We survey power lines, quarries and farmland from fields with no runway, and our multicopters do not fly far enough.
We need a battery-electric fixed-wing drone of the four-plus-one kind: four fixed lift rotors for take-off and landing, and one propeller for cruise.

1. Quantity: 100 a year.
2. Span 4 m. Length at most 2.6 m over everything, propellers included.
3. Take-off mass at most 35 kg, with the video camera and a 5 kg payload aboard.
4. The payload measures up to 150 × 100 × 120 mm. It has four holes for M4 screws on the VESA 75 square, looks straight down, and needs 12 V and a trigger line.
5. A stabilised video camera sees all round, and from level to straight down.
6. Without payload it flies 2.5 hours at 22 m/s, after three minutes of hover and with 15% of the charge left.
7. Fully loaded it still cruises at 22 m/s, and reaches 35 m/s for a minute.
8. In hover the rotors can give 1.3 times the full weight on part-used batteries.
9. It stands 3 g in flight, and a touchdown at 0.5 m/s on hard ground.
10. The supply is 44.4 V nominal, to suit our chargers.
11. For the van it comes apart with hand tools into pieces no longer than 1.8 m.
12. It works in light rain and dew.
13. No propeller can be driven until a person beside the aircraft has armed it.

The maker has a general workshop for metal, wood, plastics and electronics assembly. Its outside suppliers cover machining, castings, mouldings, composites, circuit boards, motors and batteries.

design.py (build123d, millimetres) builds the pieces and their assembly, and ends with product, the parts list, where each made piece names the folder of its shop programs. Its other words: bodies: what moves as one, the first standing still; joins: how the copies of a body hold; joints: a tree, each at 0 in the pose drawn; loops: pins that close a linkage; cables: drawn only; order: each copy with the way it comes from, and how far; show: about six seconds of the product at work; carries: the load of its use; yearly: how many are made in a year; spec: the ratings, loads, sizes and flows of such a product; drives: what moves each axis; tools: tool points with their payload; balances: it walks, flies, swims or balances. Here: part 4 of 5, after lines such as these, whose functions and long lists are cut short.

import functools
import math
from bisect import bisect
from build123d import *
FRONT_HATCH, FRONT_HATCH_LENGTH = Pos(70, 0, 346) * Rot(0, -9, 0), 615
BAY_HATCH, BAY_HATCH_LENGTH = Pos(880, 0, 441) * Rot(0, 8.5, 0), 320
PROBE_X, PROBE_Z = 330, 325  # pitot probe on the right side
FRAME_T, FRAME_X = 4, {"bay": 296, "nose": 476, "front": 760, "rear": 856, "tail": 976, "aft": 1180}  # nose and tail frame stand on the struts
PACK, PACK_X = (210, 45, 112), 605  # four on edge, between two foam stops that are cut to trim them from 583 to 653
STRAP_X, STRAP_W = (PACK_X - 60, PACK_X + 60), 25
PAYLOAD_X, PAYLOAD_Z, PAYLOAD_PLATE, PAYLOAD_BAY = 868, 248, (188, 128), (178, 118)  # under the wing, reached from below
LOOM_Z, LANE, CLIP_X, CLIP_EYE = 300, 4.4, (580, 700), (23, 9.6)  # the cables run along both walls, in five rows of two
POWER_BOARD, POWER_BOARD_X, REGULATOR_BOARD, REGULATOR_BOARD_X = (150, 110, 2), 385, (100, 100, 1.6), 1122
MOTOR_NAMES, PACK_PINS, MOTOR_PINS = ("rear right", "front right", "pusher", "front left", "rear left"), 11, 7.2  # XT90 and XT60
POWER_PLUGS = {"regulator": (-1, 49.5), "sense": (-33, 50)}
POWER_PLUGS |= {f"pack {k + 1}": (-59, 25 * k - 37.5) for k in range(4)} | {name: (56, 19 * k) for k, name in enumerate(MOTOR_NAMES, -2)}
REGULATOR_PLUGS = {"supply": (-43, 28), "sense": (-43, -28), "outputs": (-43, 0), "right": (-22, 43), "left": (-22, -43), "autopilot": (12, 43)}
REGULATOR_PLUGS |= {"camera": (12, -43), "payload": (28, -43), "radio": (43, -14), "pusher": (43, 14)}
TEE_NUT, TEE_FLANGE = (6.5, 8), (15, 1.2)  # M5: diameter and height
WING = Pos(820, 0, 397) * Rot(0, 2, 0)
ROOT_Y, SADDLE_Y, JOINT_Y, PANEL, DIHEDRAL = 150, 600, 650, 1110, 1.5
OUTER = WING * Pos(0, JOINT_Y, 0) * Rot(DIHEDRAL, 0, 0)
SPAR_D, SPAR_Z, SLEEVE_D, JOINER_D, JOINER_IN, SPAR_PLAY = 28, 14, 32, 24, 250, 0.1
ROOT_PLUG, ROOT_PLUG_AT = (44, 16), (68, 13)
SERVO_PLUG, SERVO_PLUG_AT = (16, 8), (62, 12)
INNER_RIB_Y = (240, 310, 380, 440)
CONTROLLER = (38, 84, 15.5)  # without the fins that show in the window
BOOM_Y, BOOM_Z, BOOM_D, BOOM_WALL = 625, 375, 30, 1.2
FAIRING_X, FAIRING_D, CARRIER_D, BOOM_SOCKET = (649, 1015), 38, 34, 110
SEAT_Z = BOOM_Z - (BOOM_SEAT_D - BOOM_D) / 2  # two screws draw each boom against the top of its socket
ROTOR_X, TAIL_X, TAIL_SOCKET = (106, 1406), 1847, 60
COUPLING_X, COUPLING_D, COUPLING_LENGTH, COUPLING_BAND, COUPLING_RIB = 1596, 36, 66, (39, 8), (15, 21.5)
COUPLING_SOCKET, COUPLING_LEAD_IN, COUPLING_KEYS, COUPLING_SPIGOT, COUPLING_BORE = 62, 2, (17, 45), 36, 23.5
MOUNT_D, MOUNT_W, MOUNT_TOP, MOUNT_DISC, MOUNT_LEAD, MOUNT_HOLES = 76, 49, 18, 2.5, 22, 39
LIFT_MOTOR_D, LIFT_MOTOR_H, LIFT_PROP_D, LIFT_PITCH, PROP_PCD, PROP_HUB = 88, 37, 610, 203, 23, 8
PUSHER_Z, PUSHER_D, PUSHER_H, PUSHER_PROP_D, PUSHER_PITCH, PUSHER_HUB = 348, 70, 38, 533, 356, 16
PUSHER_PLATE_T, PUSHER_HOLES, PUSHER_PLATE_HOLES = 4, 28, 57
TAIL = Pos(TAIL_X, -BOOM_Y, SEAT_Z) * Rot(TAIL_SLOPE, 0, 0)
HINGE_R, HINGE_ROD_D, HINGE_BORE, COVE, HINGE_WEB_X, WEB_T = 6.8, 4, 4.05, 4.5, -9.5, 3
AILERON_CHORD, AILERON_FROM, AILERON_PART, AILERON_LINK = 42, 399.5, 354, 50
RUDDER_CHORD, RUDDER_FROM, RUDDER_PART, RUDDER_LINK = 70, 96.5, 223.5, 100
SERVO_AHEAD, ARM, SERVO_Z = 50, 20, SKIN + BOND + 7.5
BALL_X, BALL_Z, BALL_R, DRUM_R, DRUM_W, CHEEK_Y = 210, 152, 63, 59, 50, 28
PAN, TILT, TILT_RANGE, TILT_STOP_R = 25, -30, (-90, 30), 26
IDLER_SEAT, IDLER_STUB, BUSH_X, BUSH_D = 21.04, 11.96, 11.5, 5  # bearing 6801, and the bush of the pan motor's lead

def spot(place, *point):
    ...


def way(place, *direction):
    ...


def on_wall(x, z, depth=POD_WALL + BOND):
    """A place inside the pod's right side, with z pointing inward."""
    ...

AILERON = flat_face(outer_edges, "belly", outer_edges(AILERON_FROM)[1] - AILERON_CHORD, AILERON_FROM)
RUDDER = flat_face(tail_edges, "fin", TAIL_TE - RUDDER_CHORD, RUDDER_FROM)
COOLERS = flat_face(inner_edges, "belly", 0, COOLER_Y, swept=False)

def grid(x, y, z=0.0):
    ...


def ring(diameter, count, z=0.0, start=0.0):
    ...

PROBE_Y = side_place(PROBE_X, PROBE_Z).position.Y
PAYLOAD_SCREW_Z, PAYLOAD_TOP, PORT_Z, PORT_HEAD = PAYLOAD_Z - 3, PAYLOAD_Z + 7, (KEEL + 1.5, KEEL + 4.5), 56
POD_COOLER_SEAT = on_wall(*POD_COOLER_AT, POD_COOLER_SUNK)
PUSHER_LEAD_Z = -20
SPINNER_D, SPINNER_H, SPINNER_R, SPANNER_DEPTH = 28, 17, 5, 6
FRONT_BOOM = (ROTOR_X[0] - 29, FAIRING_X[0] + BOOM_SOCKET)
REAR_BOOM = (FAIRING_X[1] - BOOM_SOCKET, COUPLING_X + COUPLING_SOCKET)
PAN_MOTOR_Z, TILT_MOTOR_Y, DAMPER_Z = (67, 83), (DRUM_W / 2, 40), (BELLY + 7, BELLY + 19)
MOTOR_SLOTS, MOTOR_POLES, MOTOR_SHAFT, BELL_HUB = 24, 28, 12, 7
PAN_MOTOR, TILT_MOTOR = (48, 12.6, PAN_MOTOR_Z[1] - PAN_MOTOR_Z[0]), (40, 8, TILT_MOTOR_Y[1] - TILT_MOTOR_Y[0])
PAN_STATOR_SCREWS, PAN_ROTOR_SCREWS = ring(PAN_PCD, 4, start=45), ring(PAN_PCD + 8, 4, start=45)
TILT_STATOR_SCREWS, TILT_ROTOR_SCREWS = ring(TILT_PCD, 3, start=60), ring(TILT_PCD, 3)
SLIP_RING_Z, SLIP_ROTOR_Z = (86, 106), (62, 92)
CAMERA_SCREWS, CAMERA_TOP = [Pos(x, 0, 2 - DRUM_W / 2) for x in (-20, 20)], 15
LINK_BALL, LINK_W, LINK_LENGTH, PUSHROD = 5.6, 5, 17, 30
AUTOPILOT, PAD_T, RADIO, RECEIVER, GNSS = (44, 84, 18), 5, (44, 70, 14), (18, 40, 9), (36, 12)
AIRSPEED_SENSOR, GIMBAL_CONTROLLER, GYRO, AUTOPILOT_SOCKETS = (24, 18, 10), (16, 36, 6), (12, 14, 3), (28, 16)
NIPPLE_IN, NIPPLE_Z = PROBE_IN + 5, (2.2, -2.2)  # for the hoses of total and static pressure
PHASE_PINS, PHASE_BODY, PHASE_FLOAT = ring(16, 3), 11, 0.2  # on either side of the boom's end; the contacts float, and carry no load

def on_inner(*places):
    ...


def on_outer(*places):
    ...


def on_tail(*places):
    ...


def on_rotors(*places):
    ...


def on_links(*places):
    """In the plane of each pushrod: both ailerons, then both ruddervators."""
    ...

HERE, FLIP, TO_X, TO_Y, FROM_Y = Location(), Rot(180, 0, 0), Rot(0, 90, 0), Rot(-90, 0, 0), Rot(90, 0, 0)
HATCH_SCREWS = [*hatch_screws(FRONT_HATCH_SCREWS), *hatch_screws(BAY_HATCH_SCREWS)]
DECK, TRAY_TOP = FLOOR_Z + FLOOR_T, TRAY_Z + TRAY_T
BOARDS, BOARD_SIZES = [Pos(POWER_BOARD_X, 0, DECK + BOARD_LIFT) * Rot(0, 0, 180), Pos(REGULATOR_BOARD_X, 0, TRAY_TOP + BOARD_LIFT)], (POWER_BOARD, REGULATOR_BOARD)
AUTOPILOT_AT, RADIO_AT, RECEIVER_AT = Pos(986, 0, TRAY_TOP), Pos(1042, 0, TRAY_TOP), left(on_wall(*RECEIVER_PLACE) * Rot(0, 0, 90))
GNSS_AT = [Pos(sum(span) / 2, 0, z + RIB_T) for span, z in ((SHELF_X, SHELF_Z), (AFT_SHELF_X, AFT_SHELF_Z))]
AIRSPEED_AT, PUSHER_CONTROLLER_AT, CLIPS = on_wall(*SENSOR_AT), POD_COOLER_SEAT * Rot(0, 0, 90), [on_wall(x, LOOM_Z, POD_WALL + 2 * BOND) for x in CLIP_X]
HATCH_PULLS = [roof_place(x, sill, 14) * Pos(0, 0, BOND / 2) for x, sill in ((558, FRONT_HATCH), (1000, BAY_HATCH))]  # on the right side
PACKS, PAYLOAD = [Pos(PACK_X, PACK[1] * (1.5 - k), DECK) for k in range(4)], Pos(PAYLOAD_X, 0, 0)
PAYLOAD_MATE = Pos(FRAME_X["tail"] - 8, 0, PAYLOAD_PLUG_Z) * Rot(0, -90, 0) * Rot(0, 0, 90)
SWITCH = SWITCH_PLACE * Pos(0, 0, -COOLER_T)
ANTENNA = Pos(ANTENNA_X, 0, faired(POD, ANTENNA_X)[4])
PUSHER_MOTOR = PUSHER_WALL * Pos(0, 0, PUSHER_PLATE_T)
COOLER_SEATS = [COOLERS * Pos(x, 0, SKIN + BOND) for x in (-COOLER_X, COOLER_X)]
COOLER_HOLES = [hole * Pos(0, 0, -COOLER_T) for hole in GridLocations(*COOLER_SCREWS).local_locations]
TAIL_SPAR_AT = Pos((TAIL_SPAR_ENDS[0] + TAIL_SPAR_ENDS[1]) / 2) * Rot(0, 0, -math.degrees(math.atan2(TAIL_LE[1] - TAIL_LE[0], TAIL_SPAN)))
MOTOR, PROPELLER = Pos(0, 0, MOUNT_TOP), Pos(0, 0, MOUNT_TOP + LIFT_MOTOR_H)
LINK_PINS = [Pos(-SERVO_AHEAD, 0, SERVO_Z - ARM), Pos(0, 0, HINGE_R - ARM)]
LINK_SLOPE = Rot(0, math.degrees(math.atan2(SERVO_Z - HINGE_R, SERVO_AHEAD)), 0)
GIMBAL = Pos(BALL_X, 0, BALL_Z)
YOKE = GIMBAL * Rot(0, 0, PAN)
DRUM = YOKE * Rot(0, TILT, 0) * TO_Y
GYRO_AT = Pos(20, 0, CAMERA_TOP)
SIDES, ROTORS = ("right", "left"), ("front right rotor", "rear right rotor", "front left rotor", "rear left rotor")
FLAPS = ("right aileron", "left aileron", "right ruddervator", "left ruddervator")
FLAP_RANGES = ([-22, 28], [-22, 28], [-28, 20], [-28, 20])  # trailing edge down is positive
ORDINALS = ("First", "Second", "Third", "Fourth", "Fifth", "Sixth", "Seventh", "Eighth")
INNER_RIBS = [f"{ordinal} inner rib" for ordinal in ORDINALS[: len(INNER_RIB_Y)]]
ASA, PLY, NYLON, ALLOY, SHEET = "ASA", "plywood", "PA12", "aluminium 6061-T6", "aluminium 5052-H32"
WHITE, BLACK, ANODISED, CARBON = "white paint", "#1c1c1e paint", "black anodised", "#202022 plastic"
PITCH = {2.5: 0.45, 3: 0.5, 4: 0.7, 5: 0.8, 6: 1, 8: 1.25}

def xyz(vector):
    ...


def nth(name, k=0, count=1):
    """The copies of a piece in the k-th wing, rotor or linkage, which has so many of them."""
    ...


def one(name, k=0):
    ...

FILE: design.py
def made(material, finish, *names, **folders):
    folders = {**{name.lower().replace(" ", "_"): name for name in names}, **folders}
    return {name: {"folder": folder, "material": material, "finish": finish} for folder, name in folders.items()}


def standard(designation, *names):
    return {name: {"bought": designation, **({} if designation.startswith("INSERT") else {"finish": "blackened steel"})} for name in names}


def bought(designation, finish, grams, threads=(), **more):
    return {"bought": designation, "finish": finish, "grams": grams, **({"threads": list(threads)} if threads else {}), **more}


def thread(d, place, length, male=False, pitch=None):
    return {"male": male, "d": d, "pitch": pitch or PITCH[d], "from": xyz(place.position), "to": xyz(spot(place, 0, 0, length))}


def handed_names(*names):
    return {f"{folder}_{side}": f"{name} {side}" for folder, name in names for side in SIDES}


LIFT_MOTOR = "brushless outrunner motor 8018, 170 KV, 44.4 V, 3 kW"
PUSHER_MOTOR_NAME = "brushless outrunner motor 6219, 170 KV, 44.4 V, 2.8 kW, shaft M8"
SERVO_NAME = "wing servo 15 mm, brushless, steel gears, magnetic encoder, 7.4 V, 1.18 N m"
PAN_NAME, TILT_NAME = "hollow-shaft gimbal motor 4208 with magnetic encoder, 12 V", "hollow-shaft gimbal motor 3506 with magnetic encoder, 12 V"
CONTROLLER_NAME, SLIP_RING_NAME = "brushless speed controller 12S 80 A with current limit and telemetry, opto-isolated input", "capsule slip ring 12.4 mm, 18 ways, 2 A"
TAPES = {"Bow tape": 100, "Keel tape": 505, "Stern tape": 360, "Spine tape": 90, "Crown tape": 120, "Tail tape": 430}
TAPES |= {f"{name} tape {side}": length for name, length in (("Inner", 430), ("Outer", 1095)) for side in SIDES}
PIECES = {
    **made(ASA, WHITE, "Pod right", "Pod left", "Front hatch", "Bay hatch"),
    **made(ASA, WHITE, **handed_names(("inner_top", "Inner top skin"), ("inner_bottom", "Inner bottom skin"), ("outer_top", "Outer top skin"), ("outer_bottom", "Outer bottom skin"))),
    **made(ASA, WHITE, **handed_names(("tail_outer", "Tail outer skin"), ("tail_inner", "Tail inner skin"))),
    **made(PLY, "plywood", "Bay frame", "Nose frame", "Front frame", "Rear frame", "Tail frame", "Aft frame", "Floor", "Nose shelf", "Aft shelf"),
    **made(PLY, "plywood", "Spar web", "Root doubler", "Inner root rib", "Outer root rib", "Main web", "Aileron web"),
    **made(PLY, "plywood", rudder_web="Ruddervator web", tail_rib_1="Lower tail rib", tail_rib_2="Upper tail rib"),
    **made(PLY, "plywood", **{f"inner_rib_{k + 1}": name for k, name in enumerate(INNER_RIBS)}),
    **made(PLY, "plywood", **{f"outer_rib_{k + 1}": f"{ordinal} outer rib" for k, ordinal in enumerate(ORDINALS)}),
    **made(NYLON, "white plastic", "Nose rim", "Side rim right", "Side rim left", "Spine rim", "Bay rim", "Strut block", "Tray stop", "Power seat", "Board seat", "Motor wall"),
    **made(NYLON, "white plastic", "Probe boss", "Payload frame", "Pod cooler frame", "Cooler frame", "Servo frame", "Camera seat", "Hinge bracket", "Horn"),
    **made(NYLON, WHITE, "Boom fairing right", "Boom fairing left", "Wing tip right", "Wing tip left", "Tail root right", "Tail root left", "Tail apex"),
    **made(NYLON, WHITE, "Aileron half", "Ruddervator half", "Servo cover A", "Servo cover B", "Servo fairing", "Payload plate"),
    **made(NYLON, BLACK, "Strut pad", "Coupling rib", "Motor bowl", "Gimbal base", "Gimbal yoke", "Motor cheek", "Idler cheek", "Camera drum", "Drum lid"),
    **made("aluminium 7075-T6", ANODISED, "Strut"),
    **made(ALLOY, ANODISED, "Front boom", "Rear boom", "Tail boom", "Boom carrier", "Motor saddle", "Boom clamp", "Mount collar", "Tail coupling", "Spinner nut"),
    **made(ALLOY, "aluminium", "Boom nut", "Root block"),
    **made(ALLOY, ANODISED, "Pusher plate", "Propeller plate", "Damper plate", "Tray"),
    **made(SHEET, WHITE, "Cooling plate", "Pod cooling plate", "Switch plate"),
    **made("stainless steel 303", "stainless steel", "Incidence pin", "Root pin"),
    **made("FR4", "green", "Power board", "Regulator board"),
    **standard("INSERT M3x4", "Hatch insert", "Tray insert", "Board insert", "Horn insert", "Seat insert"),
    **standard("INSERT M4x8", "Wall insert", "Frame insert", "Payload insert"),
    **standard("INSERT M4x6", "Lock insert"),
    # Screws in metal threads have a locking patch, mount screws are drawn to 1.5 N m, key and coupling screws to 3.5
    **standard("ISO7380 M2.5x6", "Stator screw", "Drum screw", "Camera screw"),
    **standard("ISO7380 M3x6", "Board screw", "Damper screw", "Tray screw"),
    **standard("ISO7380 M3x8", "Yoke screw"),
    **standard("ISO7380 M3x16", "Propeller screw"),
    **standard("ISO7380 M4x10", "Wall screw", "Pusher screw"),
    **standard("ISO7380 M5x10", "Key screw", "Coupling screw"),
    **standard("ISO7380 M5x25", "Strut screw"),
    **standard("ISO4762 M3x30", "Pan screw"),
    **standard("ISO4762 M4x16", "Lock screw"),
    **standard("ISO4762 M4x35", "Mount screw"),
    **standard("ISO4032 M3", "Pushrod nut"),
    **standard("ISO4032 M6", "Antenna nut"),
    **standard("ISO4035 M6x0.75", "Switch nut"),  # the panel nut that comes with the switch
    **standard("ISO2338 4x6", "Saddle dowel"),
    **standard("TAPPING 2.2x6.5", "Servo screw", "Lid screw"),
    **standard("TAPPING 2.9x9.5", "Cheek screw"),
    **standard("BEARING 6801", "Idler inner ring", "Idler outer ring"),
    "Hatch screw": {"bought": "ISO7380 M3x6"},
    "Payload screw": {"bought": "ISO7380 M4x10"},
    "Wing bolt": {"bought": "ISO7380 M5x25"},
    "Link screw": {"bought": "ISO7380 M3x8"},
    "Cover screw": {"bought": "TAPPING 2.2x6.5"},
    "Switch screw": {"bought": "TAPPING 2.2x6.5"},
    "Cooler screw": {"bought": "TAPPING 2.2x6.5"},
    "Pod cooler screw": {"bought": "TAPPING 2.2x6.5"},
    "Pushrod": {"bought": "ROD M3x30"},
    "Tee nut": bought("tee nut M5 x 8, plain flange for bonding, steel", "zinc steel", 2.3, [thread(5, Pos(0, 0, -TEE_NUT[1]), TEE_NUT[1] + TEE_FLANGE[1])]),
    "Lift motor base": bought(LIFT_MOTOR, ANODISED, 95, [thread(4, hole, 8) for hole in grid(MOUNT_HOLES, MOUNT_HOLES)]),
    "Lift motor winding": bought(LIFT_MOTOR, "copper", 330),
    "Lift motor bearing": bought(LIFT_MOTOR, "steel", 6),
    "Lift motor bell": bought(LIFT_MOTOR, ANODISED, 185, [thread(3, hole, -BELL_HUB) for hole in ring(PROP_PCD, 4, LIFT_MOTOR_H)]),
    "Pusher motor base": bought(PUSHER_MOTOR_NAME, ANODISED, 70, [thread(4, hole, 8) for hole in grid(PUSHER_HOLES, PUSHER_HOLES)]),
    "Pusher motor winding": bought(PUSHER_MOTOR_NAME, "copper", 270),
    "Pusher motor bearing": bought(PUSHER_MOTOR_NAME, "steel", 6),
    "Pusher motor bell": bought(PUSHER_MOTOR_NAME, ANODISED, 170, [thread(8, Pos(0, 0, PUSHER_H + PUSHER_HUB + 15), -18, male=True)]),
    "Clockwise propeller": bought("carbon propeller 24 x 8, clockwise", CARBON, 62),
    "Anticlockwise propeller": bought("carbon propeller 24 x 8, anticlockwise", CARBON, 62),
    "Pusher propeller": bought("carbon pusher propeller 21 x 14, bore 8", CARBON, 85),
    "Lift controller": bought(CONTROLLER_NAME, "#6e6e72 paint", 110),
    "Pusher controller": bought(CONTROLLER_NAME, "#6e6e72 paint", 110),
    "Servo case": bought(SERVO_NAME, ANODISED, 38),
    "Servo arm": bought(SERVO_NAME, "aluminium", 4, [thread(3, Pos(ARM, 0, LINK_W / 2), 3)]),
    "Link ball": bought("ball link M3", "steel", 0.5),
    "Link socket": bought("ball link M3", "#b4b4b4 plastic", 0.4, [thread(3, Pos(LINK_LENGTH, 0, 0) * TO_X, -9)]),
    "Main spar": bought("telescoping carbon tube, ground to 28 h8, bore 24.1 H9, 1284 long", CARBON, 320),
    "Spar sleeve": bought("carbon torque tube wound at 45 degrees, 32 outside, bore 28.1 H9, 490 long", CARBON, 140),
    "Rear spar": bought("carbon tube 12 x 10, 1299 long", CARBON, 70),
    "Wing joiner": bought("telescoping carbon tube, ground to 24 h8, bore 20, 500 long", CARBON, 107),
    "Tail spar": bought("carbon tube 12 x 10, 555 long", CARBON, 30),
    "Spar cap": bought("pultruded carbon strip 10 x 2, 1099 long", CARBON, 34),
    "Aileron hinge rod": bought("ground carbon rod 4 h8, 658 long", CARBON, 13),
    "Ruddervator hinge rod": bought("ground carbon rod 4 h8, 397 long", CARBON, 8),
    "Battery": bought("lithium pack 12S 44.4 V 13 Ah 8C with protection board, thermistor, 100 A fuse, handle and XT90 lead", "#2a4a8c plastic", 2210),
    "Battery stop": bought("self-adhesive hard foam strip 170 x 22 x 28", "grey foam", 6, material="foam"),
    "Rear stop": bought("self-adhesive hard foam strip 170 x 48 x 28", "grey foam", 12, material="foam"),
    "Front gasket": bought("self-adhesive closed-cell foam tape 5 x 1.5, 1300 long", "grey foam", 1.5, material="foam"),
    "Bay gasket": bought("self-adhesive closed-cell foam tape 5 x 1.5, 850 long", "grey foam", 1, material="foam"),
    "Hatch pull": bought("self-adhesive finger pull 24 x 10 x 6.5", "white plastic", 1),
    **{f"Bolt tape {side}": bought("waterproof cloth tape 24 x 0.25, 230 long", "white fabric", 1.7, material="fabric") for side in SIDES},
    "Port plug": bought("nylon hole plug 50, flat head, panel 3", "white plastic", 5),
    **{name: bought(f"glass tape 20 x 0.5, laid in adhesive, {length} long", "white fabric", 0.016 * length, material="fabric") for name, length in TAPES.items()},
    "Strap": bought("hook-and-loop battery strap 25 mm", "black fabric", 12, material="fabric", flexible=True),
    "Autopilot": bought("autopilot with inertial sensors and barometer, 5 V 3 W", "#c86a1e plastic", 75),
    "Autopilot pad": bought("self-adhesive damping pad 76 x 40 x 5", "grey foam", 3, material="foam"),
    "Data radio": bought("data and video radio 1.4 GHz, 12 V 8 W", "aluminium", 85),
    "Receiver": bought("16-channel control receiver, 5 V 0.5 W", "black plastic", 12),
    "Satellite receiver": bought("RTK satellite receiver with antenna and compass, 5 V 0.6 W", "black plastic", 28),
    "Airspeed sensor": bought("differential pressure sensor, 5 V", "black plastic", 6),
    "Pitot probe": bought("pitot-static probe with side stem 8 mm and two hose nipples", "aluminium", 12),
    "Payload socket": bought("latching panel socket, 8 x 3 A", "black plastic", 4),
    "Cable clip": bought("self-adhesive cable clip 20 x 28", "white plastic", 1.6),
    "Arming switch": bought("locking toggle switch, bush M6 x 0.75, 60 V 1 A", "steel", 5, [thread(6, HERE, 9, male=True, pitch=0.75)]),
    "Antenna": bought("stub antenna 1.4 GHz with bulkhead stud M6", "black plastic", 25, [thread(6, HERE, -15, male=True)]),
    "Root socket": bought("wing connector socket, 2 x 120 A and 10 x 7 A", "#d8b020 plastic", 14),
    "Root plug": bought("wing connector plug, 2 x 120 A and 10 x 7 A", "#d8b020 plastic", 16),
    "Servo socket": bought("servo connector socket, 7 x 5 A", "black plastic", 2),
    "Servo plug": bought("servo connector plug, 7 x 5 A", "black plastic", 2),
    "Boom socket": bought("coaxial tube connector socket, 3 x 5 A", "black plastic", 6),
    "Boom plug": bought("coaxial tube connector plug, 3 x 5 A", "black plastic", 7),
    "Phase socket": bought("tube connector socket, floating contacts 3 x 80 A and 3 x 5 A", "#d8b020 plastic", 11),
    "Phase plug": bought("tube connector plug, 3 x 80 A and 3 x 5 A", "#d8b020 plastic", 11),
    "Lead bush": bought("rubber cable sleeve 12 x 10 x 6", "black rubber", 0.3, material="rubber"),
    "Damper": bought("silicone damper 12 x 12, stud and thread M3", "grey rubber", 2.5, [thread(3, HERE, -4, male=True), thread(3, Pos(0, 0, DAMPER_Z[1] - DAMPER_Z[0]), -5)]),
    "Cable bush": bought("rubber cable grommet 3 x 5", "black rubber", 0.1, material="rubber"),
    "Gimbal controller": bought("two-axis brushless gimbal controller, 12 V 3 A", "green plastic", 8),
    "Camera gyro": bought("gyro and accelerometer module for the gimbal controller, 5 V", "green plastic", 1),
    "Pan stator": bought(PAN_NAME, ANODISED, 58, [thread(3, hole, -5.5) for hole in PAN_STATOR_SCREWS]),
    "Pan rotor": bought(PAN_NAME, ANODISED, 37, [thread(3, hole, 5) for hole in PAN_ROTOR_SCREWS]),
    "Tilt stator": bought(TILT_NAME, ANODISED, 38, [thread(2.5, hole, -5.5) for hole in TILT_STATOR_SCREWS]),
    "Tilt rotor": bought(TILT_NAME, ANODISED, 26, [thread(2.5, hole, 5) for hole in TILT_ROTOR_SCREWS]),
    "Slip ring": bought(SLIP_RING_NAME, "black plastic", 6),
    "Slip ring rotor": bought(SLIP_RING_NAME, "black plastic", 2),
    "Camera": bought("block camera, 10 x zoom, 12 V 4 W", "#303034 plastic", 160, [thread(2.5, hole, 5.5) for hole in CAMERA_SCREWS]),
    "Camera window": bought("coated optical window 24 x 2", "gold", 2.3),
}
PIECES["Spinner nut"]["threads"] = [thread(8, HERE, SPINNER_H)]

PROPELLERS = ("Anticlockwise propeller-1", "Clockwise propeller-1", "Clockwise propeller-2", "Anticlockwise propeller-2")
COVERS = ("Servo cover A-1", "Servo cover B-1", "Servo cover B-2", "Servo cover A-2")
PODS = ["Pod right-1", "Pod left-1"]
POD_FRAMES = [f"{name.capitalize()} frame-1" for name in FRAME_X]
STRAPS, FLAP_FRAMES = nth("Strap", 0, len(STRAP_X)), on_links(HERE)
FLAP_SPANS = [xyz(way(frame, 0, 1, 0) * (1 if k in (0, 3) else -1)) for k, frame in enumerate(FLAP_FRAMES)]  # away from the root


def flap_kind(k):
    return FLAPS[k].split()[1].capitalize()


def flap_halves(k):
    return nth(f"{flap_kind(k)} half", k % 2, 2)


def flap_rod(k):
    return one(f"{flap_kind(k)} hinge rod", k % 2)


def lower_skin(k):
    return f"{'Outer bottom' if k < 2 else 'Tail inner'} skin {SIDES[k % 2]}-1"


BODIES = {"airframe": []}
JOINTS, DRIVES, LOOPS = [], [], []


def hinge(name, on, place, along, *copies_moved, **more):
    BODIES[name] = list(copies_moved)
    JOINTS.append({"name": name, "type": "hinge", "on": on, "moves": name, "at": xyz(place.position), "axis": xyz(way(place, *along)), **more})


def drive(joint, fixed, moving, rated, peak, speed):
    DRIVES.append({"joint": joint, "by": [fixed, moving], "rated": rated, "peak": peak, "speed": speed})


for k, (name, place) in enumerate(zip(ROTORS, on_rotors(MOTOR * Pos(0, 0, LIFT_MOTOR_H / 2)))):
    hinge(name, "airframe", place, (0, 0, 1), one("Lift motor bell", k), PROPELLERS[k], one("Propeller plate", k), *nth("Propeller screw", k, 4))
    drive(name, one("Lift motor base", k), one("Lift motor bell", k), 2.4, 4, 39000)
hinge("pusher", "airframe", PUSHER_MOTOR * Pos(0, 0, PUSHER_H / 2), (0, 0, 1), "Pusher motor bell-1", "Pusher propeller-1", "Spinner nut-1")
drive("pusher", "Pusher motor base-1", "Pusher motor bell-1", 2, 3.5, 45000)
for k, (name, frame) in enumerate(zip(FLAPS, FLAP_FRAMES)):
    balls, screws = nth("Link ball", k, 2), nth("Link screw", k, 2)
    hinge(name, "airframe", frame * Pos(0, 0, HINGE_R), (0, 1, 0), *flap_halves(k), flap_rod(k), one("Horn", k), one("Horn insert", k), balls[1], screws[1], range=FLAP_RANGES[k])
    hinge(f"{name} servo", "airframe", frame * Pos(-SERVO_AHEAD, 0, SERVO_Z), (0, 1, 0), one("Servo arm", k), balls[0], screws[0])
    hinge(f"{name} pushrod", f"{name} servo", frame * LINK_PINS[0], (0, 1, 0), one("Pushrod", k), *nth("Pushrod nut", k, 2), *nth("Link socket", k, 2))
    LOOPS.append({"between": [f"{name} pushrod", name], "at": xyz((frame * LINK_PINS[1]).position), "axis": xyz(way(frame, 0, 1, 0))})
    drive(name, one("Servo case", k), one("Servo arm", k), 0.5, 1.18, 545)
hinge(
    "camera pan", "airframe", GIMBAL * Pos(0, 0, sum(PAN_MOTOR_Z) / 2), (0, 0, 1), "Pan rotor-1", "Slip ring rotor-1", "Gimbal yoke-1", *nth("Yoke screw", 0, 4),
    "Motor cheek-1", "Idler cheek-1", *nth("Cheek screw", 0, 4), "Tilt stator-1", *nth("Stator screw", 0, 3), "Idler outer ring-1",
)
hinge(
    "camera tilt", "camera pan", DRUM, (0, 0, 1), "Tilt rotor-1", "Camera drum-1", *nth("Drum screw", 0, 3), "Drum lid-1", *nth("Lid screw", 0, 3),
    "Camera-1", "Camera gyro-1", *nth("Camera screw", 0, 2), "Camera window-1", "Idler inner ring-1", range=[end - TILT for end in TILT_RANGE],
)
drive("camera pan", "Pan stator-1", "Pan rotor-1", 0.15, 0.3, 120)
drive("camera tilt", "Tilt stator-1", "Tilt rotor-1", 0.08, 0.2, 120)

JOINS = []


def join(how, these, those):
    these, those = ([names] if isinstance(names, str) else names for names in (these, those))
    JOINS.extend([a, b, how] for a in these for b in those)


# Glue is a structural adhesive, a heat-conducting one under controllers and radio, and the own tape of pads, clips and gaskets
# The skins' trailing edges lie on each other in a wedge of adhesive 8 wide
POD_TAPES = [f"{name} tape-1" for name in ("Bow", "Keel", "Stern", "Spine", "Crown")]
join("glue", *PODS)
join("glue", [*POD_FRAMES, *POD_TAPES, "Nose shelf-1", "Aft shelf-1", "Nose rim-1", "Spine rim-1", "Bay rim-1", "Motor wall-1", "Camera seat-1", "Payload frame-1", *nth("Strut block", 0, 2)], PODS)
join("glue", "Floor-1", [*POD_FRAMES[:-1], *nth("Strut block", 0, 2), "Payload frame-1", "Power seat-1", "Battery stop-1", "Rear stop-1"])
join("glue", "Nose frame-1", "Strut block-1")
join("glue", "Tail frame-1", ["Strut block-2", "Tray stop-1", "Payload socket-1"])
join("glue", "Nose shelf-1", "Satellite receiver-1")
join("glue", "Aft shelf-1", "Satellite receiver-2")
join("glue", nth("Spar web", 0, 2), ["Front frame-1", "Rear frame-1"])
join("glue", "Front gasket-1", ["Nose rim-1", "Side rim right-1", "Side rim left-1", "Spine rim-1"])
join("glue", "Bay gasket-1", "Bay rim-1")
join("glue", "Front hatch-1", "Hatch pull-1")
join("glue", "Bay hatch-1", "Hatch pull-2")
join("snap", "Payload plate-1", "Port plug-1")
join("glue", "Tray-1", ["Board seat-1", "Autopilot pad-1", "Data radio-1"])
join("glue", "Pod left-1", "Receiver-1")
join("glue", "Autopilot-1", "Autopilot pad-1")
join("glue", "Pod right-1", ["Probe boss-1", "Airspeed sensor-1", "Pod cooler frame-1"])
join("glue", "Pitot probe-1", "Probe boss-1")
join("glue", "Pod cooling plate-1", "Pusher controller-1")
join("press", "Pusher plate-1", "Lead bush-5")
join("tie", STRAPS, "Floor-1")  # they close on their own hooks and loops
# Every insert is melted in, and holds by its knurl, not by a press fit
join("press", "Nose rim-1", "Hatch insert-1")
join("press", "Spine rim-1", nth("Hatch insert", 0, 5)[1:])
join("press", "Bay rim-1", nth("Hatch insert", 0, 7)[5:])
join("press", "Tray stop-1", nth("Tray insert", 0, 2))
join("press", "Power seat-1", nth("Board insert", 0, 4))
join("press", "Board seat-1", nth("Board insert", 1, 4))
join("press", "Payload frame-1", nth("Frame insert", 0, 4))
join("press", "Payload plate-1", nth("Payload insert", 0, 4))
join("press", "Motor wall-1", nth("Wall insert", 0, 4))
join("press", "Camera seat-1", nth("Seat insert", 0, 4))
join("glue", "Gimbal controller-1", "Damper plate-1")
join("press", "Cable bush-1", "Damper plate-1")
for a, b in (("Slip ring", "Gimbal base"), ("Slip ring rotor", "Gimbal yoke"), ("Idler outer ring", "Idler cheek"), ("Idler inner ring", "Drum lid"), ("Camera window", "Camera drum"), ("Camera gyro", "Camera")):
    join("glue", one(a), one(b))
for k, side in enumerate(SIDES):
    inner_skins, outer_skins, tail_skins = ([f"{name} skin {side}-1" for name in pair] for pair in (("Inner top", "Inner bottom"), ("Outer top", "Outer bottom"), ("Tail outer", "Tail inner")))
    fairing, tail_root = f"Boom fairing {side}-1", f"Tail root {side}-1"
    inner_ribs = [one(name, k) for name in ("Inner root rib", *INNER_RIBS)]
    outer_ribs = [one(name, k) for name in ("Outer root rib", *(f"{ordinal} outer rib" for ordinal in ORDINALS))]
    tail_ribs = [one(name, k) for name in ("Lower tail rib", "Upper tail rib")]
    join("glue", one("Strut block", k), nth("Tee nut", k, 4))
    join("glue", [f"Side rim {side}-1", f"Bolt tape {side}-1", *nth("Cable clip", k, 2)], PODS[k])
    join("glue", one("Root doubler", k), [PODS[k], one("Root socket", k), *nth("Root block", k, 2)])
    join("glue", *inner_skins)
    join("glue", f"Inner tape {side}-1", inner_skins)
    join("glue", [*inner_skins, one("Spar sleeve", k)], [*inner_ribs, fairing])
    join("glue", inner_ribs[0], one("Root plug", k))
    join("glue", inner_ribs[0], nth("Root pin", k, 2))
    join("glue", inner_skins[1], one("Cooler frame", k))
    join("glue", one("Cooling plate", k), nth("Lift controller", k, 2))
    join("glue", fairing, [one("Boom carrier", k), one("Servo socket", k)])
    join("glue", one("Boom carrier", k), nth("Phase socket", k, 2))
    join("press", fairing, one("Lock insert", k))
    join("glue", *outer_skins)
    join("glue", f"Outer tape {side}-1", outer_skins)
    join("glue", outer_skins, [*outer_ribs, one("Aileron web", k), f"Wing tip {side}-1"])
    for skin_name, cap in zip(outer_skins, nth("Spar cap", k, 2)):
        join("glue", cap, [skin_name, one("Main web", k)])
    join("glue", one("Main web", k), outer_ribs)
    join("glue", one("Wing joiner", k), outer_ribs[:4])
    join("glue", *outer_ribs[2:4])
    join("glue", outer_ribs[0], [one("Incidence pin", k), one("Servo plug", k)])
    join("glue", *tail_skins)
    join("glue", one("Tail tape", k), tail_skins)
    join("glue", [*tail_skins, one("Tail spar", k)], [*tail_ribs, tail_root, "Tail apex-1"])
    join("glue", tail_skins, one("Ruddervator web", k))
    join("glue", one("Tail boom", k), [tail_root, one("Tail coupling", k)])
    join("glue", one("Tail coupling", k), [one("Boom plug", k), one("Coupling rib", k)])
    join("glue", one("Rear boom", k), [*nth("Boom nut", k, 6)[2:], one("Boom socket", k), one("Phase plug", 2 * k + 1)])
    join("glue", one("Front boom", k), [*nth("Boom nut", k, 6)[:2], one("Mount collar", k), one("Phase plug", 2 * k)])
    join("glue", one("Motor bowl", k), one("Motor saddle", 2 * k))
    join("glue", one("Servo fairing", k), COVERS[k])
for k in range(4):
    join("press", one("Motor saddle", k), [one("Saddle dowel", k), one("Lead bush", k)])
    join("glue", *flap_halves(k))
    join("glue", flap_rod(k), flap_halves(k))
    join("glue", one("Horn", k), flap_halves(k)[0])
    join("press", one("Horn", k), one("Horn insert", k))
    join("glue", one(f"{flap_kind(k)} web", k % 2), nth("Hinge bracket", k, 4))
    join("glue", one("Servo frame", k), lower_skin(k))


def put(names, source=None, travel=30, **more):
    names = [names] if isinstance(names, str) else list(names)
    return {"put": names, **({"from": xyz(source), "travel": travel} if source is not None else {}), **more}


def group(name, steps, source=None, travel=30, **more):
    return [{"group": name, "steps": steps}, put(f"@{name}", source, travel, **more)]


def each(names, places, travel=12):
    """Screws or inserts that go in one by one, each along its own axis."""
    return [put(name, way(place, 0, 0, 1), travel) for name, place in zip(names, places)]


ABOVE, BELOW, AHEAD, BEHIND, RIGHT, LEFT = (Vector(v) for v in ((0, 0, 1), (0, 0, -1), (-1, 0, 0), (1, 0, 0), (0, 1, 0), (0, -1, 0)))
OUTBOARD = (RIGHT, LEFT)


def chassis_steps():
    steps = [put("Floor-1"), put("Front frame-1", AHEAD, 480), put("Nose frame-1", AHEAD, 200), put("Bay frame-1", AHEAD, 15), put(nth("Spar web", 0, 2), BEHIND, 10), put("Rear frame-1", BEHIND, 200)]
    steps += group("payload frame", [put("Payload frame-1"), put(nth("Frame insert", 0, 4), BELOW, 16)], BELOW, 20)
    steps += group("tail frame", [put("Tray stop-1"), put(nth("Tray insert", 0, 2), ABOVE, 8), put("Tail frame-1", AHEAD, 10), put("Payload socket-1", AHEAD, 15)], BEHIND, 70)
    for k in (0, 1):
        steps += group(f"strut block {k + 1}", [put(one("Strut block", k)), put(nth("Tee nut", k, 4), ABOVE, 14)], BELOW, 20)
    return [*steps, *group("power seat", [put("Power seat-1"), put(nth("Board insert", 0, 4), ABOVE, 8)], ABOVE, 10), put(["Battery stop-1", "Rear stop-1"], ABOVE, 35)]


def doubler_steps(k):
    inboard = -OUTBOARD[k]
    return [*group(f"{SIDES[k]} doubler", [put(one("Root doubler", k)), put(nth("Root block", k, 2), inboard, 10)], inboard, 180), put(one("Root socket", k), inboard, 20)]


def pod_steps():
    fittings = lambda k: [f"Side rim {SIDES[k]}-1", *nth("Cable clip", k, 2)]
    steps = [put("Pod right-1"), put(POD_TAPES, LEFT, 20), put([*fittings(0), "Probe boss-1", "Airspeed sensor-1", "Pod cooler frame-1"], LEFT, 120), put("Aft frame-1", LEFT, 170)]
    for k, name in enumerate(("Nose shelf", "Aft shelf")):
        steps += group(name.lower(), [put(one(name)), put(one("Satellite receiver", k), ABOVE, 15)], LEFT, 150)
    for name, inserts in (("Nose rim", slice(0, 1)), ("Spine rim", slice(1, 5)), ("Bay rim", slice(5, 7))):
        steps += group(name.lower(), [put(one(name)), *each(nth("Hatch insert", 0, 7)[inserts], HATCH_SCREWS[inserts])], LEFT, 240)
    steps += group("motor wall", [put("Motor wall-1"), put(nth("Wall insert", 0, 4), BEHIND, 12)], LEFT, 120)
    steps += group("camera seat", [put("Camera seat-1"), put(nth("Seat insert", 0, 4), ABOVE, 8)], LEFT, 100)
    steps += [*doubler_steps(0), *group("chassis", chassis_steps(), LEFT, 260)]
    steps += group("left half", [put("Pod left-1"), put([*fittings(1), "Receiver-1"], RIGHT, 120), *doubler_steps(1)], LEFT, 160)
    steps += [put("Front gasket-1", way(FRONT_HATCH, 0, 0, 1), 60), put("Bay gasket-1", way(BAY_HATCH, 0, 0, 1), 40)]
    steps += [put(nth("Strut pad", 0, 2), BELOW, 10), put(nth("Strut", 0, 2), BELOW, 20), put(nth("Strut screw", 0, 8), BELOW, 30)]
    outside = way(POD_COOLER_SEAT, 0, 0, -1)
    steps += [*group("pod cooler", [put("Pod cooling plate-1"), put("Pusher controller-1", -outside, 10)], outside, 25), put(nth("Pod cooler screw", 0, 4), outside, 10)]
    steps += [put("Pitot probe-1", RIGHT, 25), put("Antenna-1", ABOVE, 20), put("Antenna nut-1", BELOW, 12)]
    return [*steps, put("Power board-1", ABOVE, 190), put(nth("Board screw", 0, 4), ABOVE, 190)]


def tray_steps():
    return [
        put("Tray-1"), put("Board seat-1", ABOVE, 10), put(nth("Board insert", 1, 4), ABOVE, 8), put("Regulator board-1", ABOVE, 10), put(nth("Board screw", 1, 4), ABOVE, 10),
        put(["Autopilot pad-1", "Data radio-1"], ABOVE, 20), put("Autopilot-1", ABOVE, 20),
    ]


def camera_steps():
    across, window = way(DRUM, 0, 0, 1), way(DRUM, -1, 0, 0)
    lid = [put("Drum lid-1"), put("Camera-1", across, 10), put("Camera gyro-1", across, 10), put(nth("Camera screw", 0, 2), -across, 10)]
    drum = [put("Camera drum-1"), put("Camera window-1", window, 10), put(["Tilt stator-1", "Tilt rotor-1"], across, 10), put(nth("Drum screw", 0, 3), -across, 10)]
    drum += [*group("drum lid", lid, -across, 50), put(nth("Lid screw", 0, 3), -across, 10), put(["Idler inner ring-1", "Idler outer ring-1"], -across, 10)]
    ball = [put("Gimbal yoke-1"), put(["Pan stator-1", "Pan rotor-1"], ABOVE, 10), put(nth("Yoke screw", 0, 4), BELOW, 12), *group("drum", drum, BELOW, 40)]
    ball += [put("Motor cheek-1", across, 15), put([*nth("Stator screw", 0, 3), *nth("Cheek screw", 0, 2)], across, 30), put("Idler cheek-1", -across, 15), put(nth("Cheek screw", 1, 2), -across, 20)]
    ball += [put("Gimbal base-1", ABOVE, 25), put(["Slip ring-1", "Slip ring rotor-1"], ABOVE, 50)]
    steps = [put(nth("Damper", 0, 4), ABOVE, 10), *group("damper plate", [put("Damper plate-1"), put(["Gimbal controller-1", "Cable bush-1"], ABOVE, 10)], ABOVE, 160), put(nth("Damper screw", 0, 4), ABOVE, 10)]
    return [*steps, *group("camera", ball, BELOW, 30), put(nth("Pan screw", 0, 4), ABOVE, 35)]


def pusher_steps():
    motor = ["Pusher motor base-1", "Pusher motor winding-1", *nth("Pusher motor bearing", 0, 2), "Pusher motor bell-1"]
    return [*group("pusher", [put("Pusher plate-1"), put("Lead bush-5", BEHIND, 10), put(motor, BEHIND, 10), put(nth("Pusher screw", 0, 4), AHEAD, 14)], BEHIND, 15), put(nth("Wall screw", 0, 4), BEHIND, 14)]


def control_steps(k):
    """Hangs a control surface on its panel, and fits its servo and pushrod."""
    frame, span, name = FLAP_FRAMES[k], Vector(FLAP_SPANS[k]), FLAPS[k]
    aft, outward, halves = way(frame, 1, 0, 0), way(frame, 0, 0, -1), flap_halves(k)
    flap = [put(halves[0]), put(halves[1], span, 10), put(nth("Hinge bracket", k, 4), -aft, 15), put(flap_rod(k), span, 720), put(one("Horn", k), outward, 10), put(one("Horn insert", k), -span, 8)]
    servo = [put(COVERS[k]), put([one("Servo case", k), one("Servo arm", k)], -outward, 30), put(nth("Servo screw", k, 2), -span, 8)]
    ends = [put([one(piece, 2 * k + i) for piece in pieces], way(frame * LINK_SLOPE, 2 * i - 1, 0, 0), 12) for pieces in (["Pushrod nut"], ["Link socket", "Link ball"]) for i in (0, 1)]
    steps = [*group(name, flap, aft, 20), *group(f"{name} servo", servo, outward, 25), put(nth("Cover screw", k, 4), outward, 10)]
    return [*steps, *group(f"{name} pushrod", [put(one("Pushrod", k)), *ends], -span, 10), put(nth("Link screw", k, 2), -span, 12)]


def inner_wing_steps(k):
    side, out, up, under = SIDES[k], OUTBOARD[k], way(WING, 0, 0, 1), way(on_inner(COOLERS)[k], 0, 0, -1)
    carrier = [put(one("Boom carrier", k)), *(put(socket, end, BOOM_SOCKET + 15) for socket, end in zip(nth("Phase socket", k, 2), (AHEAD, BEHIND)))]
    fairing = [put(f"Boom fairing {side}-1"), *group(f"{side} carrier", carrier, AHEAD, 380), put(one("Lock insert", k), up, 20), put(one("Servo socket", k), out, 15)]
    steps = [put(one("Spar sleeve", k)), *(put(one(name, k), -out, y - ROOT_Y + 10) for name, y in zip(INNER_RIBS[::-1], INNER_RIB_Y[::-1]))]
    steps += group(f"{side} root rib", [put(one("Inner root rib", k)), put(nth("Root pin", k, 2), out, 35), put(one("Root plug", k), -out, 15)], -out, 15)
    steps += group(f"{side} boom fairing", fairing, out, 60)
    steps += group(f"{side} inner bottom", [put(f"Inner bottom skin {side}-1"), put([one("Cooler frame", k), f"Inner tape {side}-1"], up, 20)], -up, 30)
    steps += [put(f"Inner top skin {side}-1", up, 50)]
    steps += group(f"{side} cooler", [put(one("Cooling plate", k)), put(nth("Lift controller", k, 2), -under, 10)], under, 25)
    return [*steps, put(nth("Cooler screw", k, len(COOLER_HOLES)), under, 10)]


def switch_steps():
    outside = way(SWITCH, 0, 0, 1)
    switch = [put("Switch plate-1"), put("Arming switch-1", -outside, 25), put("Switch nut-1", outside, 25)]
    return [*group("arming switch", switch, outside, 25), put(nth("Switch screw", 0, 2), outside, 10)]


def outer_wing_steps(k):
    side, frame = SIDES[k], on_outer(HERE)[k]
    up, out = way(frame, 0, 0, 1), way(frame, 0, 1 - 2 * k, 0)
    root = [put(one("Outer root rib", k)), put(one("Incidence pin", k), OUTBOARD[k], 45), put(one("Servo plug", k), -OUTBOARD[k], 15)]
    steps = [put(one("Main web", k)), *(put([one(f"{ordinal} outer rib", k) for ordinal in ORDINALS[i::2]], -up, 40) for i in (0, 1)), *group(f"{side} outer root rib", root, -up, 40)]
    steps += [put(one("Spar cap", 2 * k), up, 10), put(one("Spar cap", 2 * k + 1), -up, 10), put(one("Wing joiner", k), -OUTBOARD[k], 260), put(f"Wing tip {side}-1", out, 10), put(one("Aileron web", k), way(FLAP_FRAMES[k], 1, 0, 0), 70)]
    steps += group(f"{side} outer bottom", [put(lower_skin(k)), put([one("Servo frame", k), f"Outer tape {side}-1"], up, 20)], -up, 30)
    steps += [put(f"Outer top skin {side}-1", up, 50), *control_steps(k), put(one("Servo fairing", k), way(FLAP_FRAMES[k], 0, 0, -1), 25)]
    return steps if k else [*steps, *switch_steps()]


def tail_steps():
    steps = [put("Tail apex-1")]
    for k, side in enumerate(SIDES):
        up, down = way(on_tail(HERE)[k], 0, 0, 1), way(on_tail(TAIL_SPAR_AT)[k], 0, 1 - 2 * k, 0)
        steps += [put(one("Tail spar", k), down, 45), put(one("Upper tail rib", k), down, 420), put(one("Lower tail rib", k), down, 290), put(f"Tail root {side}-1", down, 95)]
        steps += [put(one("Ruddervator web", k), way(FLAP_FRAMES[k + 2], 1, 0, 0), 90), *group(f"{side} tail inner", [put(lower_skin(k + 2)), put([one("Servo frame", k + 2), one("Tail tape", k)], up, 20)], -up, 25)]
        steps += [put(f"Tail outer skin {side}-1", up, 25), *control_steps(k + 2)]
        coupling = [put(one("Tail coupling", k)), put(one("Boom plug", k), AHEAD, 80), put(one("Coupling rib", k), ABOVE, 10), put(one("Tail boom", k), BEHIND, 45)]
        steps += group(f"{side} tail boom", coupling, AHEAD, 70)
    return steps


def boom_steps(k):
    """A front or rear boom with its motor."""
    side, nuts = k // 2, nth("Boom nut", k // 2, 6)
    motor = [one("Lift motor base", k), one("Lift motor winding", k), *nth("Lift motor bearing", k, 2), one("Lift motor bell", k)]
    mount = [put(nut, (BEHIND, AHEAD)[k % 2], BOOM_SOCKET) for nut in nuts[2 * (k % 2) :][:2]]
    mount += [*group(f"saddle {k + 1}", [put(one("Motor saddle", k)), put([one("Saddle dowel", k), one("Lead bush", k)], ABOVE, 10)], ABOVE, 25), put(motor, ABOVE, 10)]
    mount += [put(nth("Boom clamp", k, 2), BELOW, 25), put(nth("Mount screw", k, 4), BELOW, 40), put(one("Phase plug", k), (BEHIND, AHEAD)[k % 2], 15)]
    if k % 2:
        return [put(one("Rear boom", side)), *mount, *(put(nut, BEHIND, COUPLING_SOCKET) for nut in nuts[4:]), put(one("Boom socket", side), BEHIND, 15)]
    return [put(one("Front boom", side)), put(one("Mount collar", side), AHEAD, 110), *mount, put(one("Motor bowl", side), BELOW, 45)]


def rigging_steps():
    steps = [put("Main spar-1", RIGHT, 810), put("Rear spar-1", RIGHT, 810)]
    for k, side in enumerate(SIDES):
        steps += group(f"{side} inner wing", inner_wing_steps(k), OUTBOARD[k], 510)
    steps += [put(nth("Wing bolt", 0, 4), way(WING, 0, 0, 1), 35), put([f"Bolt tape {side}-1" for side in SIDES], way(WING, 0, 0, 1), 30)]
    for k, name in enumerate(ROTORS):
        steps += group(name.replace("rotor", "boom"), boom_steps(k), (AHEAD, BEHIND)[k % 2], BOOM_SOCKET + 15)
    steps += [put(nth("Key screw", 0, 8), ABOVE, 50), *group("tail", tail_steps(), BEHIND, COUPLING_SOCKET + 10), put(nth("Coupling screw", 0, 4), ABOVE, 20)]
    for k, side in enumerate(SIDES):
        steps += group(f"{side} outer wing", outer_wing_steps(k), OUTBOARD[k], JOINER_IN + 10)
    return [*steps, put(nth("Lock screw", 0, 2), way(WING, 0, 0, 1), 25)]


def loading_steps():
    steps = group("payload plate", [put("Payload plate-1"), put(nth("Payload insert", 0, 4), ABOVE, 12), put("Port plug-1", BELOW, 10)], BELOW, 20)
    steps += [put(nth("Payload screw", 0, 4), BELOW, 16)]
    for k in (0, 3, 1, 2):  # each pack comes down through the hatch and slides aft, the outer two then aside
        aside = [[0, PACK[1] * (-1 if k == 0 else 1), 0]] * (k in (0, 3))
        steps.append(put(one("Battery", k), path=[*aside, [0, 0, 34], [-65, 0, 0], [0, 0, 180]]))
    steps += [put(STRAPS, in_place="threaded")]
    for k, (name, sill) in enumerate((("Front hatch", FRONT_HATCH), ("Bay hatch", BAY_HATCH))):
        steps += group(name.lower(), [put(one(name)), put(one("Hatch pull", k), way(HATCH_PULLS[k], 0, 0, 1), 10)], way(sill, 0, 0, 1), 30)
    steps += each(nth("Hatch screw", 0, 7), HATCH_SCREWS)
    steps += [put(PROPELLERS, ABOVE, 15), put(nth("Propeller plate", 0, 4), ABOVE, 10), put(nth("Propeller screw", 0, 16), ABOVE, 20)]
    return [*steps, put("Pusher propeller-1", BEHIND, 40), put("Spinner nut-1", BEHIND, 20)]


# Shells are bonded in cradles cast from their tools, with frames and ribs held by a jig
# Sleeves, joiners, pins, nuts, carriers and plugs are bonded while they are mated and screwed, so that they line up
ORDER = [
    *pod_steps(),
    *group("tray", tray_steps(), path=[[-20, 0, 0], [0, 0, 130]]),
    put(nth("Tray screw", 0, 2), ABOVE, 130),
    *camera_steps(),
    *pusher_steps(),
    *rigging_steps(),
    *loading_steps(),
]


# ---------------------------------------------------------------- cables
MAIN, BRANCH, SIGNAL = 5, 4, 3  # silicone wire of 10 and 12 AWG, and sheathed 22 AWG
BEND = 4  # diameters
POLES = ((1, "red rubber"), (-1, "black rubber"))
CABLES = []


def lead(d, finish, *corners, body="airframe", ends_on=None, sides=(1,)):
    """A cable in straight runs from corner to corner, with each corner rounded."""
    corners = [Vector(corner) for corner in corners]
    runs = [(b - a).normalized() for a, b in zip(corners, corners[1:])]
    points = [(corners[0], runs[0])]
    for corner, before, after in zip(corners[1:], runs, runs[1:]):
        back = BEND * d * math.tan(math.radians(before.get_angle(after)) / 2)
        points += [(corner - before * back, before), (corner + after * back, after)]
    points.append((corners[-1], runs[-1]))
    bodies = [body] * (len(points) - 1) + [ends_on or body]
    for side in sides:
        CABLES.append({"d": d, "finish": finish, "through": [[name, *(xyz((v.X, side * v.Y, v.Z)) for v in point)] for name, point in zip(bodies, points)]})


def servo_lead(*corners):
    """Return, supply and signal side by side, in both wings."""
    corners, aside = [Vector(corner) for corner in corners], Vector(1.3, 0, 1.3)
    first, last = ((b - a).normalized() for a, b in (corners[:2], corners[-2:]))
    shifts = [aside - run * aside.dot(run) for run in (first, first, *[Vector()] * (len(corners) - 4), last, last)]
    for k, finish in enumerate(("black rubber", "red rubber", "white rubber"), -1):
        lead(1.3, finish, *(corner + shift * k for corner, shift in zip(corners, shifts)), sides=(1, -1))


def spots(place, *points):
    return [spot(place, *point) for point in points]

def pad(name, dx=0.0, dy=0.0):
    return spot(BOARDS[0], POWER_PLUGS[name][0] + dx, POWER_PLUGS[name][1] + dy, POWER_BOARD[2])


def outlet(name):
    return spot(BOARDS[1], *REGULATOR_PLUGS[name], REGULATOR_BOARD[2])


def socket(i, j):
    return spot(AUTOPILOT_AT, AUTOPILOT_SOCKETS[0] / 2 * i, AUTOPILOT_SOCKETS[1] * j, PAD_T + AUTOPILOT[2] - 4)


def over(point, z):
    point = Vector(point)
    return Vector(point.X, point.Y, z)


def bridge(d, finish, start, z, end, *between):
    """Up from one socket, along at one height, and down into another."""
    lead(d, finish, start, over(start, z), *(over(point, z) for point in between), over(end, z), end)


def on_side(side, points):
    return [Vector(p.X, side * p.Y, p.Z) for p in points]


def loom(side, row, column, *further):
    """Corners along the pod's wall from the nose to the rear frame, through the frames' notches and the clips, and on to further places."""
    places = (FRAME_X["nose"] - 30, FRAME_X["nose"] + 10, *CLIP_X, FRAME_X["front"], FRAME_X["rear"] - 25, *further)
    return on_side(side, [spot(on_wall(x, LOOM_Z), 0, LANE * row, 3.8 + LANE * column) for x in places])


def to_loom(start, side, row, column):
    """Up from the power board, and out to the wall."""
    z = LOOM_Z + 14 + LANE * row
    return [start, over(start, z), Vector(max(start.X + 30, 375), side * (72 - LANE * column), z)]


def to_tray(side, row, column, x, z, end):
    """Along the loom, up beside the tray at x, and down from the height z into a socket."""
    along = loom(side, row, column, FRAME_X["tail"] + 8)
    return [*along, Vector(x, 64 * side, along[-1].Z), Vector(x, 64 * side, z), over(end, z), end]


ROOT_X, ROOT_Z = ROOT_PLUG_AT
PHASES = [(spoke.position.X, spoke.position.Y) for spoke in ring(5.2, 3)]
TRUNK, TAIL_TRUNK = Pos(0, BOOM_Y, BOOM_Z), Pos(0, -BOOM_Y, SEAT_Z)
at_controller = lambda seat, end, across, z=9: spots(seat, *[(across, end * (CONTROLLER[1] / 2 + y), z) for y in (9, 0)])

for k, pack in enumerate(PACKS):
    for pole, finish in POLES:
        end = pad(f"pack {k + 1}", dy=PACK_PINS / 2 * pole)
        start = Vector(PACK_X - PACK[0] / 2, 0.85 * pack.position.Y - 4 * pole, DECK + PACK[2] - 25)
        lead(MAIN, finish, start, start - (22, 0, 0), over(end, start.Z), end)

for side, name in zip((1, -1), SIDES):
    for pole, finish in POLES:
        aft, lane = ROOT_X - 14 * pole * side, -2.3 * pole * side
        for k, (motor, z) in enumerate((("front", 2.2), ("rear", -2.2))):
            start, row = pad(f"{motor} {name}", dx=-MOTOR_PINS / 2 * pole), 2 if aft < ROOT_X else 1
            inlet = spot(WING, aft, ROOT_Y - 12, ROOT_Z + z)
            along = loom(1, row, 1 - k, inlet.X)
            lead(BRANCH, finish, *to_loom(start, side, row, 1 - k), *on_side(side, [*along, over(along[-1], inlet.Z), inlet]))
            under_spar = [(aft, 215 + lane, -5.5), (-44 + lane, 215 + lane, -5.5), (-44 + lane, 275, 6), (-38 + 2 * lane, 435, 3)]
            beside_spar = [(45 + lane, 260, 10), (38 + 2 * lane, 435, 5)]
            lead(BRANCH, finish, *spots(WING, (aft, ROOT_Y + 10, ROOT_Z - z), (aft, ROOT_Y + 22, ROOT_Z - z), *(under_spar, beside_spar)[k], *at_controller(COOLER_SEATS[k], -1, 2 * lane)), sides=(side,))
    start, inlet = outlet(name), spot(WING, ROOT_X, ROOT_Y - 12, ROOT_Z)
    lead(BRANCH, "grey rubber", start, over(start, 386), *on_side(side, [Vector(1000, 68, 386), Vector(inlet.X, 68, 386), Vector(inlet.X, 96, inlet.Z), inlet]))

for k, (window_x, aft) in enumerate(((-27, -1), (46, 1))):
    for lane, (dx, dy) in zip((0, 5, -5), PHASES):
        joint, hole = (FRONT_BOOM[1], REAR_BOOM[0])[k], ROTOR_X[k] - aft * MOUNT_LEAD
        in_boom = lambda x: spot(TRUNK, x, aft * dy, -4 - dx)
        down = spots(WING, *[(window_x - aft * lane, y, 16) for y in (590, BOOM_Y + aft * dy)])
        start = spots(WING, *at_controller(COOLER_SEATS[k], 1, -aft * lane)[::-1])
        lead(BRANCH, "black rubber", *start, *down, over(down[1], in_boom(0).Z), in_boom(joint - aft * PHASE_BODY), sides=(1, -1))
        lead(BRANCH, "black rubber", in_boom(joint + aft * PHASE_BODY), in_boom(hole + aft * dx), over(in_boom(hole + aft * dx), BOOM_Z + MOUNT_TOP), sides=(1, -1))
    to_rear = [(ROOT_X - 3, ROOT_Y + 40, ROOT_Z), (50, 260, 16), (44, 435, 10)]
    to_front = [(ROOT_X - 6, 228, -5.5), (-37, 228, -5.5), (-37, 250, 6), (-37, 435, 8)]
    x = ROOT_X - 6 + 3 * k
    lead(2, "white rubber", *spots(WING, (x, ROOT_Y + 10, ROOT_Z), *([(x, ROOT_Y + 24, ROOT_Z), *to_front], to_rear)[k], *at_controller(COOLER_SEATS[k], -1, 0, 12)), sides=(1, -1))

to_servo = lambda frame, link: spots(frame * Pos(0, link, 0), (-93, -30, 14), (-93, 33, 9), (-SERVO_AHEAD - 27, 33, 9))
servo_lead(*spots(WING, (ROOT_X + 2, ROOT_Y + 10, ROOT_Z), (ROOT_X + 2, 175, ROOT_Z), (ROOT_X, 215, 21), (57, 240, 15), (57, 560, 13), (SERVO_PLUG_AT[0], 600, SERVO_PLUG_AT[1]), (SERVO_PLUG_AT[0], JOINT_Y - 9.3, SERVO_PLUG_AT[1])))
servo_lead(*spots(WING, *[(SERVO_PLUG_AT[0], JOINT_Y + y, SERVO_PLUG_AT[1]) for y in (9.8, 30)]), *spots(OUTER, (48, 110, 9), (48, 260, 8)), *to_servo(OUTER * AILERON, AILERON_LINK))
to_window = spots(WING, (ROOT_X + 6, ROOT_Y + 10, ROOT_Z), (ROOT_X + 6, 168, ROOT_Z), (ROOT_X + 8, 195, 21), (100, 240, 9), (100, 540, 7), (62, 596, 5), (62, BOOM_Y, 5))
servo_lead(*to_window, over(to_window[-1], BOOM_Z + 3), spot(TRUNK, REAR_BOOM[0] - PHASE_BODY, 0, 3))
servo_lead(*spots(TRUNK, (REAR_BOOM[0] + PHASE_BODY, 0, 2), (1020, 0, 2), (1060, -8, -5), (ROTOR_X[1] + 60, -8, -5), (COUPLING_X - 30, 0, 0), (REAR_BOOM[1] - 10, 0, 0)))
servo_lead(spot(TAIL_TRUNK, REAR_BOOM[1] + 11, 0, 0), spot(TAIL, 90, 0, 0), *to_servo(TAIL * RUDDER, RUDDER_LINK))

for column, (pole, finish) in enumerate(POLES):
    start = pad("pusher", dx=-MOTOR_PINS / 2 * pole)
    lead(BRANCH, finish, *to_loom(start, 1, 0, column), *loom(1, 0, column, FRAME_X["tail"] + 12), *at_controller(PUSHER_CONTROLLER_AT, 1, 4 * pole))
for across, (dz, dy) in zip((5, -5, 0), PHASES):
    z = PUSHER_Z + PUSHER_LEAD_Z + dz
    lead(BRANCH, "black rubber", *at_controller(PUSHER_CONTROLLER_AT, -1, across)[::-1], (FRAME_X["aft"], 48 + dy, 308 + across), (1220, 20 + dy, 308 + across), (1300, dy, z), (PUSHER_MOTOR.position.X, dy, z))
start, end = outlet("pusher"), at_controller(PUSHER_CONTROLLER_AT, 1, 11)
lead(2, "white rubber", start, over(start, 372), (1070, 58, 372), (1020, 72, 356), *end)

lead(BRANCH, "red rubber", *to_loom(pad("regulator"), -1, 0, 0), *to_tray(-1, 0, 0, 1024, 378, outlet("supply")))
lead(SIGNAL, "grey rubber", *to_loom(pad("sense"), -1, 0, 1)[:2], *to_tray(-1, 0, 1, 1031, 370, outlet("sense")))
bridge(SIGNAL, "grey rubber", socket(1, 0), 374, outlet("outputs"))
bridge(SIGNAL, "red rubber", socket(1, 1), 382, outlet("autopilot"), (1100, 16))
bridge(SIGNAL, "red rubber", outlet("radio"), 366, RADIO_AT.position + (12, -14, RADIO[2]))
bridge(SIGNAL, "grey rubber", socket(1, -1), 372, RADIO_AT.position + (-8, -16, RADIO[2]))
lead(2, "grey rubber", socket(-1, -2), over(socket(-1, -2), 380), (1000, -56, 380), *spots(RECEIVER_AT, (0, 0, RECEIVER[2] + 16), (0, 0, RECEIVER[2])))
start = GNSS_AT[1].position + (-GNSS[0] / 2, 0, 4)
lead(SIGNAL, "grey rubber", start, start - (20, 0, 0), (1150, -4, 390), over(socket(-1, 0), 390), socket(-1, 0))
start, end = RADIO_AT.position + (-8, 8, RADIO[2]), ANTENNA.position - (0, 0, 15)
lead(SIGNAL, "black rubber", start, over(start, 389), (770, start.Y, 389), over(end, 389), end)
for side, finish, end in ((-1, "red rubber", outlet("payload")), (1, "grey rubber", socket(-1, 1))):
    start = spot(PAYLOAD_MATE, 0, 0, -12) + (0, 4 * side, 0)
    lead(SIGNAL, finish, start, start + (20, 0, 0), (1000, 60 * side, start.Z), (1000, 60 * side, 376), over(end, 376), end)
for z in NIPPLE_Z:
    end = spots(AIRSPEED_AT, (-6, z, AIRSPEED_SENSOR[2] + 18), (-6, z, AIRSPEED_SENSOR[2]))
    lead(4, "clear", (PROBE_X, PROBE_Y - NIPPLE_IN, PROBE_Z + z), (PROBE_X, 65, PROBE_Z + z), *end)
for pole, finish in POLES:  # the arming switch's, each a pair of cores
    beside = lambda place, *points: spots(place * Pos(1.1 * pole, 0, 0), *points)
    joint_x, joint_z = SERVO_PLUG_AT[0] + 5, SERVO_PLUG_AT[1]
    from_root = [(ROOT_X + 6, ROOT_Y + 10, ROOT_Z + 5.5), (ROOT_X + 6, 168, ROOT_Z + 5.5), (ROOT_X + 8, 195, 27), (100, 240, 15), (100, 540, 13)]
    lead(1.8, finish, *beside(WING, *from_root, (joint_x, 600, joint_z), (joint_x, JOINT_Y - 9.3, joint_z)))
    to_tip = beside(OUTER, (62, 110, 14), (62, 256, 14), (32, 385, 8.5), (40, 1085, 5.7))
    lead(1.8, finish, *beside(WING, (joint_x, JOINT_Y + 9.8, joint_z), (joint_x, JOINT_Y + 30, joint_z)), *to_tip, *spots(SWITCH, (4 * pole, 12, -12), (4 * pole, 1, -12)))

PLATE_TOP = DAMPER_Z[1] + 2
on_controller = lambda x, y: spot(GIMBAL, -25 + x, y, PLATE_TOP + GIMBAL_CONTROLLER[2])
to_side = lambda start, side, row: [start, over(start, LOOM_Z + LANE * row), (250, 78 * side, LOOM_Z + LANE * row)]
start = GNSS_AT[0].position + (GNSS[0] / 2, 0, 4)
lead(SIGNAL, "grey rubber", start, start + (15, 0, 0), (250, -82, LOOM_Z - LANE), *to_tray(-1, -1, 0, 1010, 371, socket(1, -2)))
lead(SIGNAL, "red rubber", *to_side(on_controller(-4, -12), -1, -1), *to_tray(-1, -1, 1, 1017, 364, outlet("camera")))
lead(SIGNAL, "grey rubber", *spots(AIRSPEED_AT, (0, -9, 5), (0, -24, 5)), *to_tray(1, -1, 0, 1017, 371, socket(1, 2)))
lead(SIGNAL, "grey rubber", *to_side(on_controller(-4, 0), 1, -1), *to_tray(1, -1, 1, 1010, 380, socket(-1, 2)))
lead(SIGNAL, "blue rubber", *to_side(on_controller(-4, 12), 1, -2), *to_tray(1, -2, 1, 1024, 366, RADIO_AT.position + (8, 22, RADIO[2])))
bridge(2.4, "black rubber", on_controller(4, 6), BALL_Z + PLATE_TOP + 20, spot(GIMBAL, BUSH_X, 0, PAN_MOTOR_Z[1]))
bridge(2.4, "grey rubber", on_controller(4, -6), BALL_Z + PLATE_TOP + 17, spot(GIMBAL, 0, 0, SLIP_RING_Z[1]))
over_drum = [(0, 0, SLIP_ROTOR_Z[0]), (0, 0, DRUM_R + 1), (0, 12, 59.6), (0, 26, 54.5), (0, 36, 47.5)]
lead(0.5, "#c8862a plastic", *spots(YOKE, *over_drum, (0, 37.5, 36), (0, 37.5, TILT_MOTOR[0] / 2)), body="camera pan")
lead(0.5, "#c8862a plastic", *spots(YOKE, *over_drum, (0, 46, 36), (0, 46, 0), (0, CAMERA_TOP, 0)), body="camera pan", ends_on="camera tilt")
lead(0.5, "#c8862a plastic", *spots(DRUM, (0, 0, CAMERA_TOP), (0, 0, CAMERA_TOP + 2.2), (GYRO_AT.position.X - GYRO[0] / 2, 0, CAMERA_TOP + 2.2)), body="camera tilt")


def rotors_at(turns):
    return {name: 360 * turns * hand for name, hand in zip(ROTORS, (1, -1, -1, 1))}


def surfaces_at(roll, pitch, yaw=0):
    return dict(zip(FLAPS, (roll, -roll, pitch + yaw, pitch - yaw)))


product = {
    "name": "Four-plus-one VTOL survey aeroplane, 4 m span",
    "yearly": 100,
    "pieces": PIECES,
    "bodies": BODIES,
    "joins": JOINS,
    "joints": JOINTS,
    "loops": LOOPS,
    "drives": DRIVES,
    # The payload stands on the payload plate, 70 behind the balance point, and is plugged into the socket in the tail frame.
    "tools": [{"on": "Payload plate-1", "at": [PAYLOAD_X, 0, PAYLOAD_TOP], "payload_kg": 5}],
    "carries": [{"on": ["Payload plate-1"], "newtons": 49}],
    "balances": True,
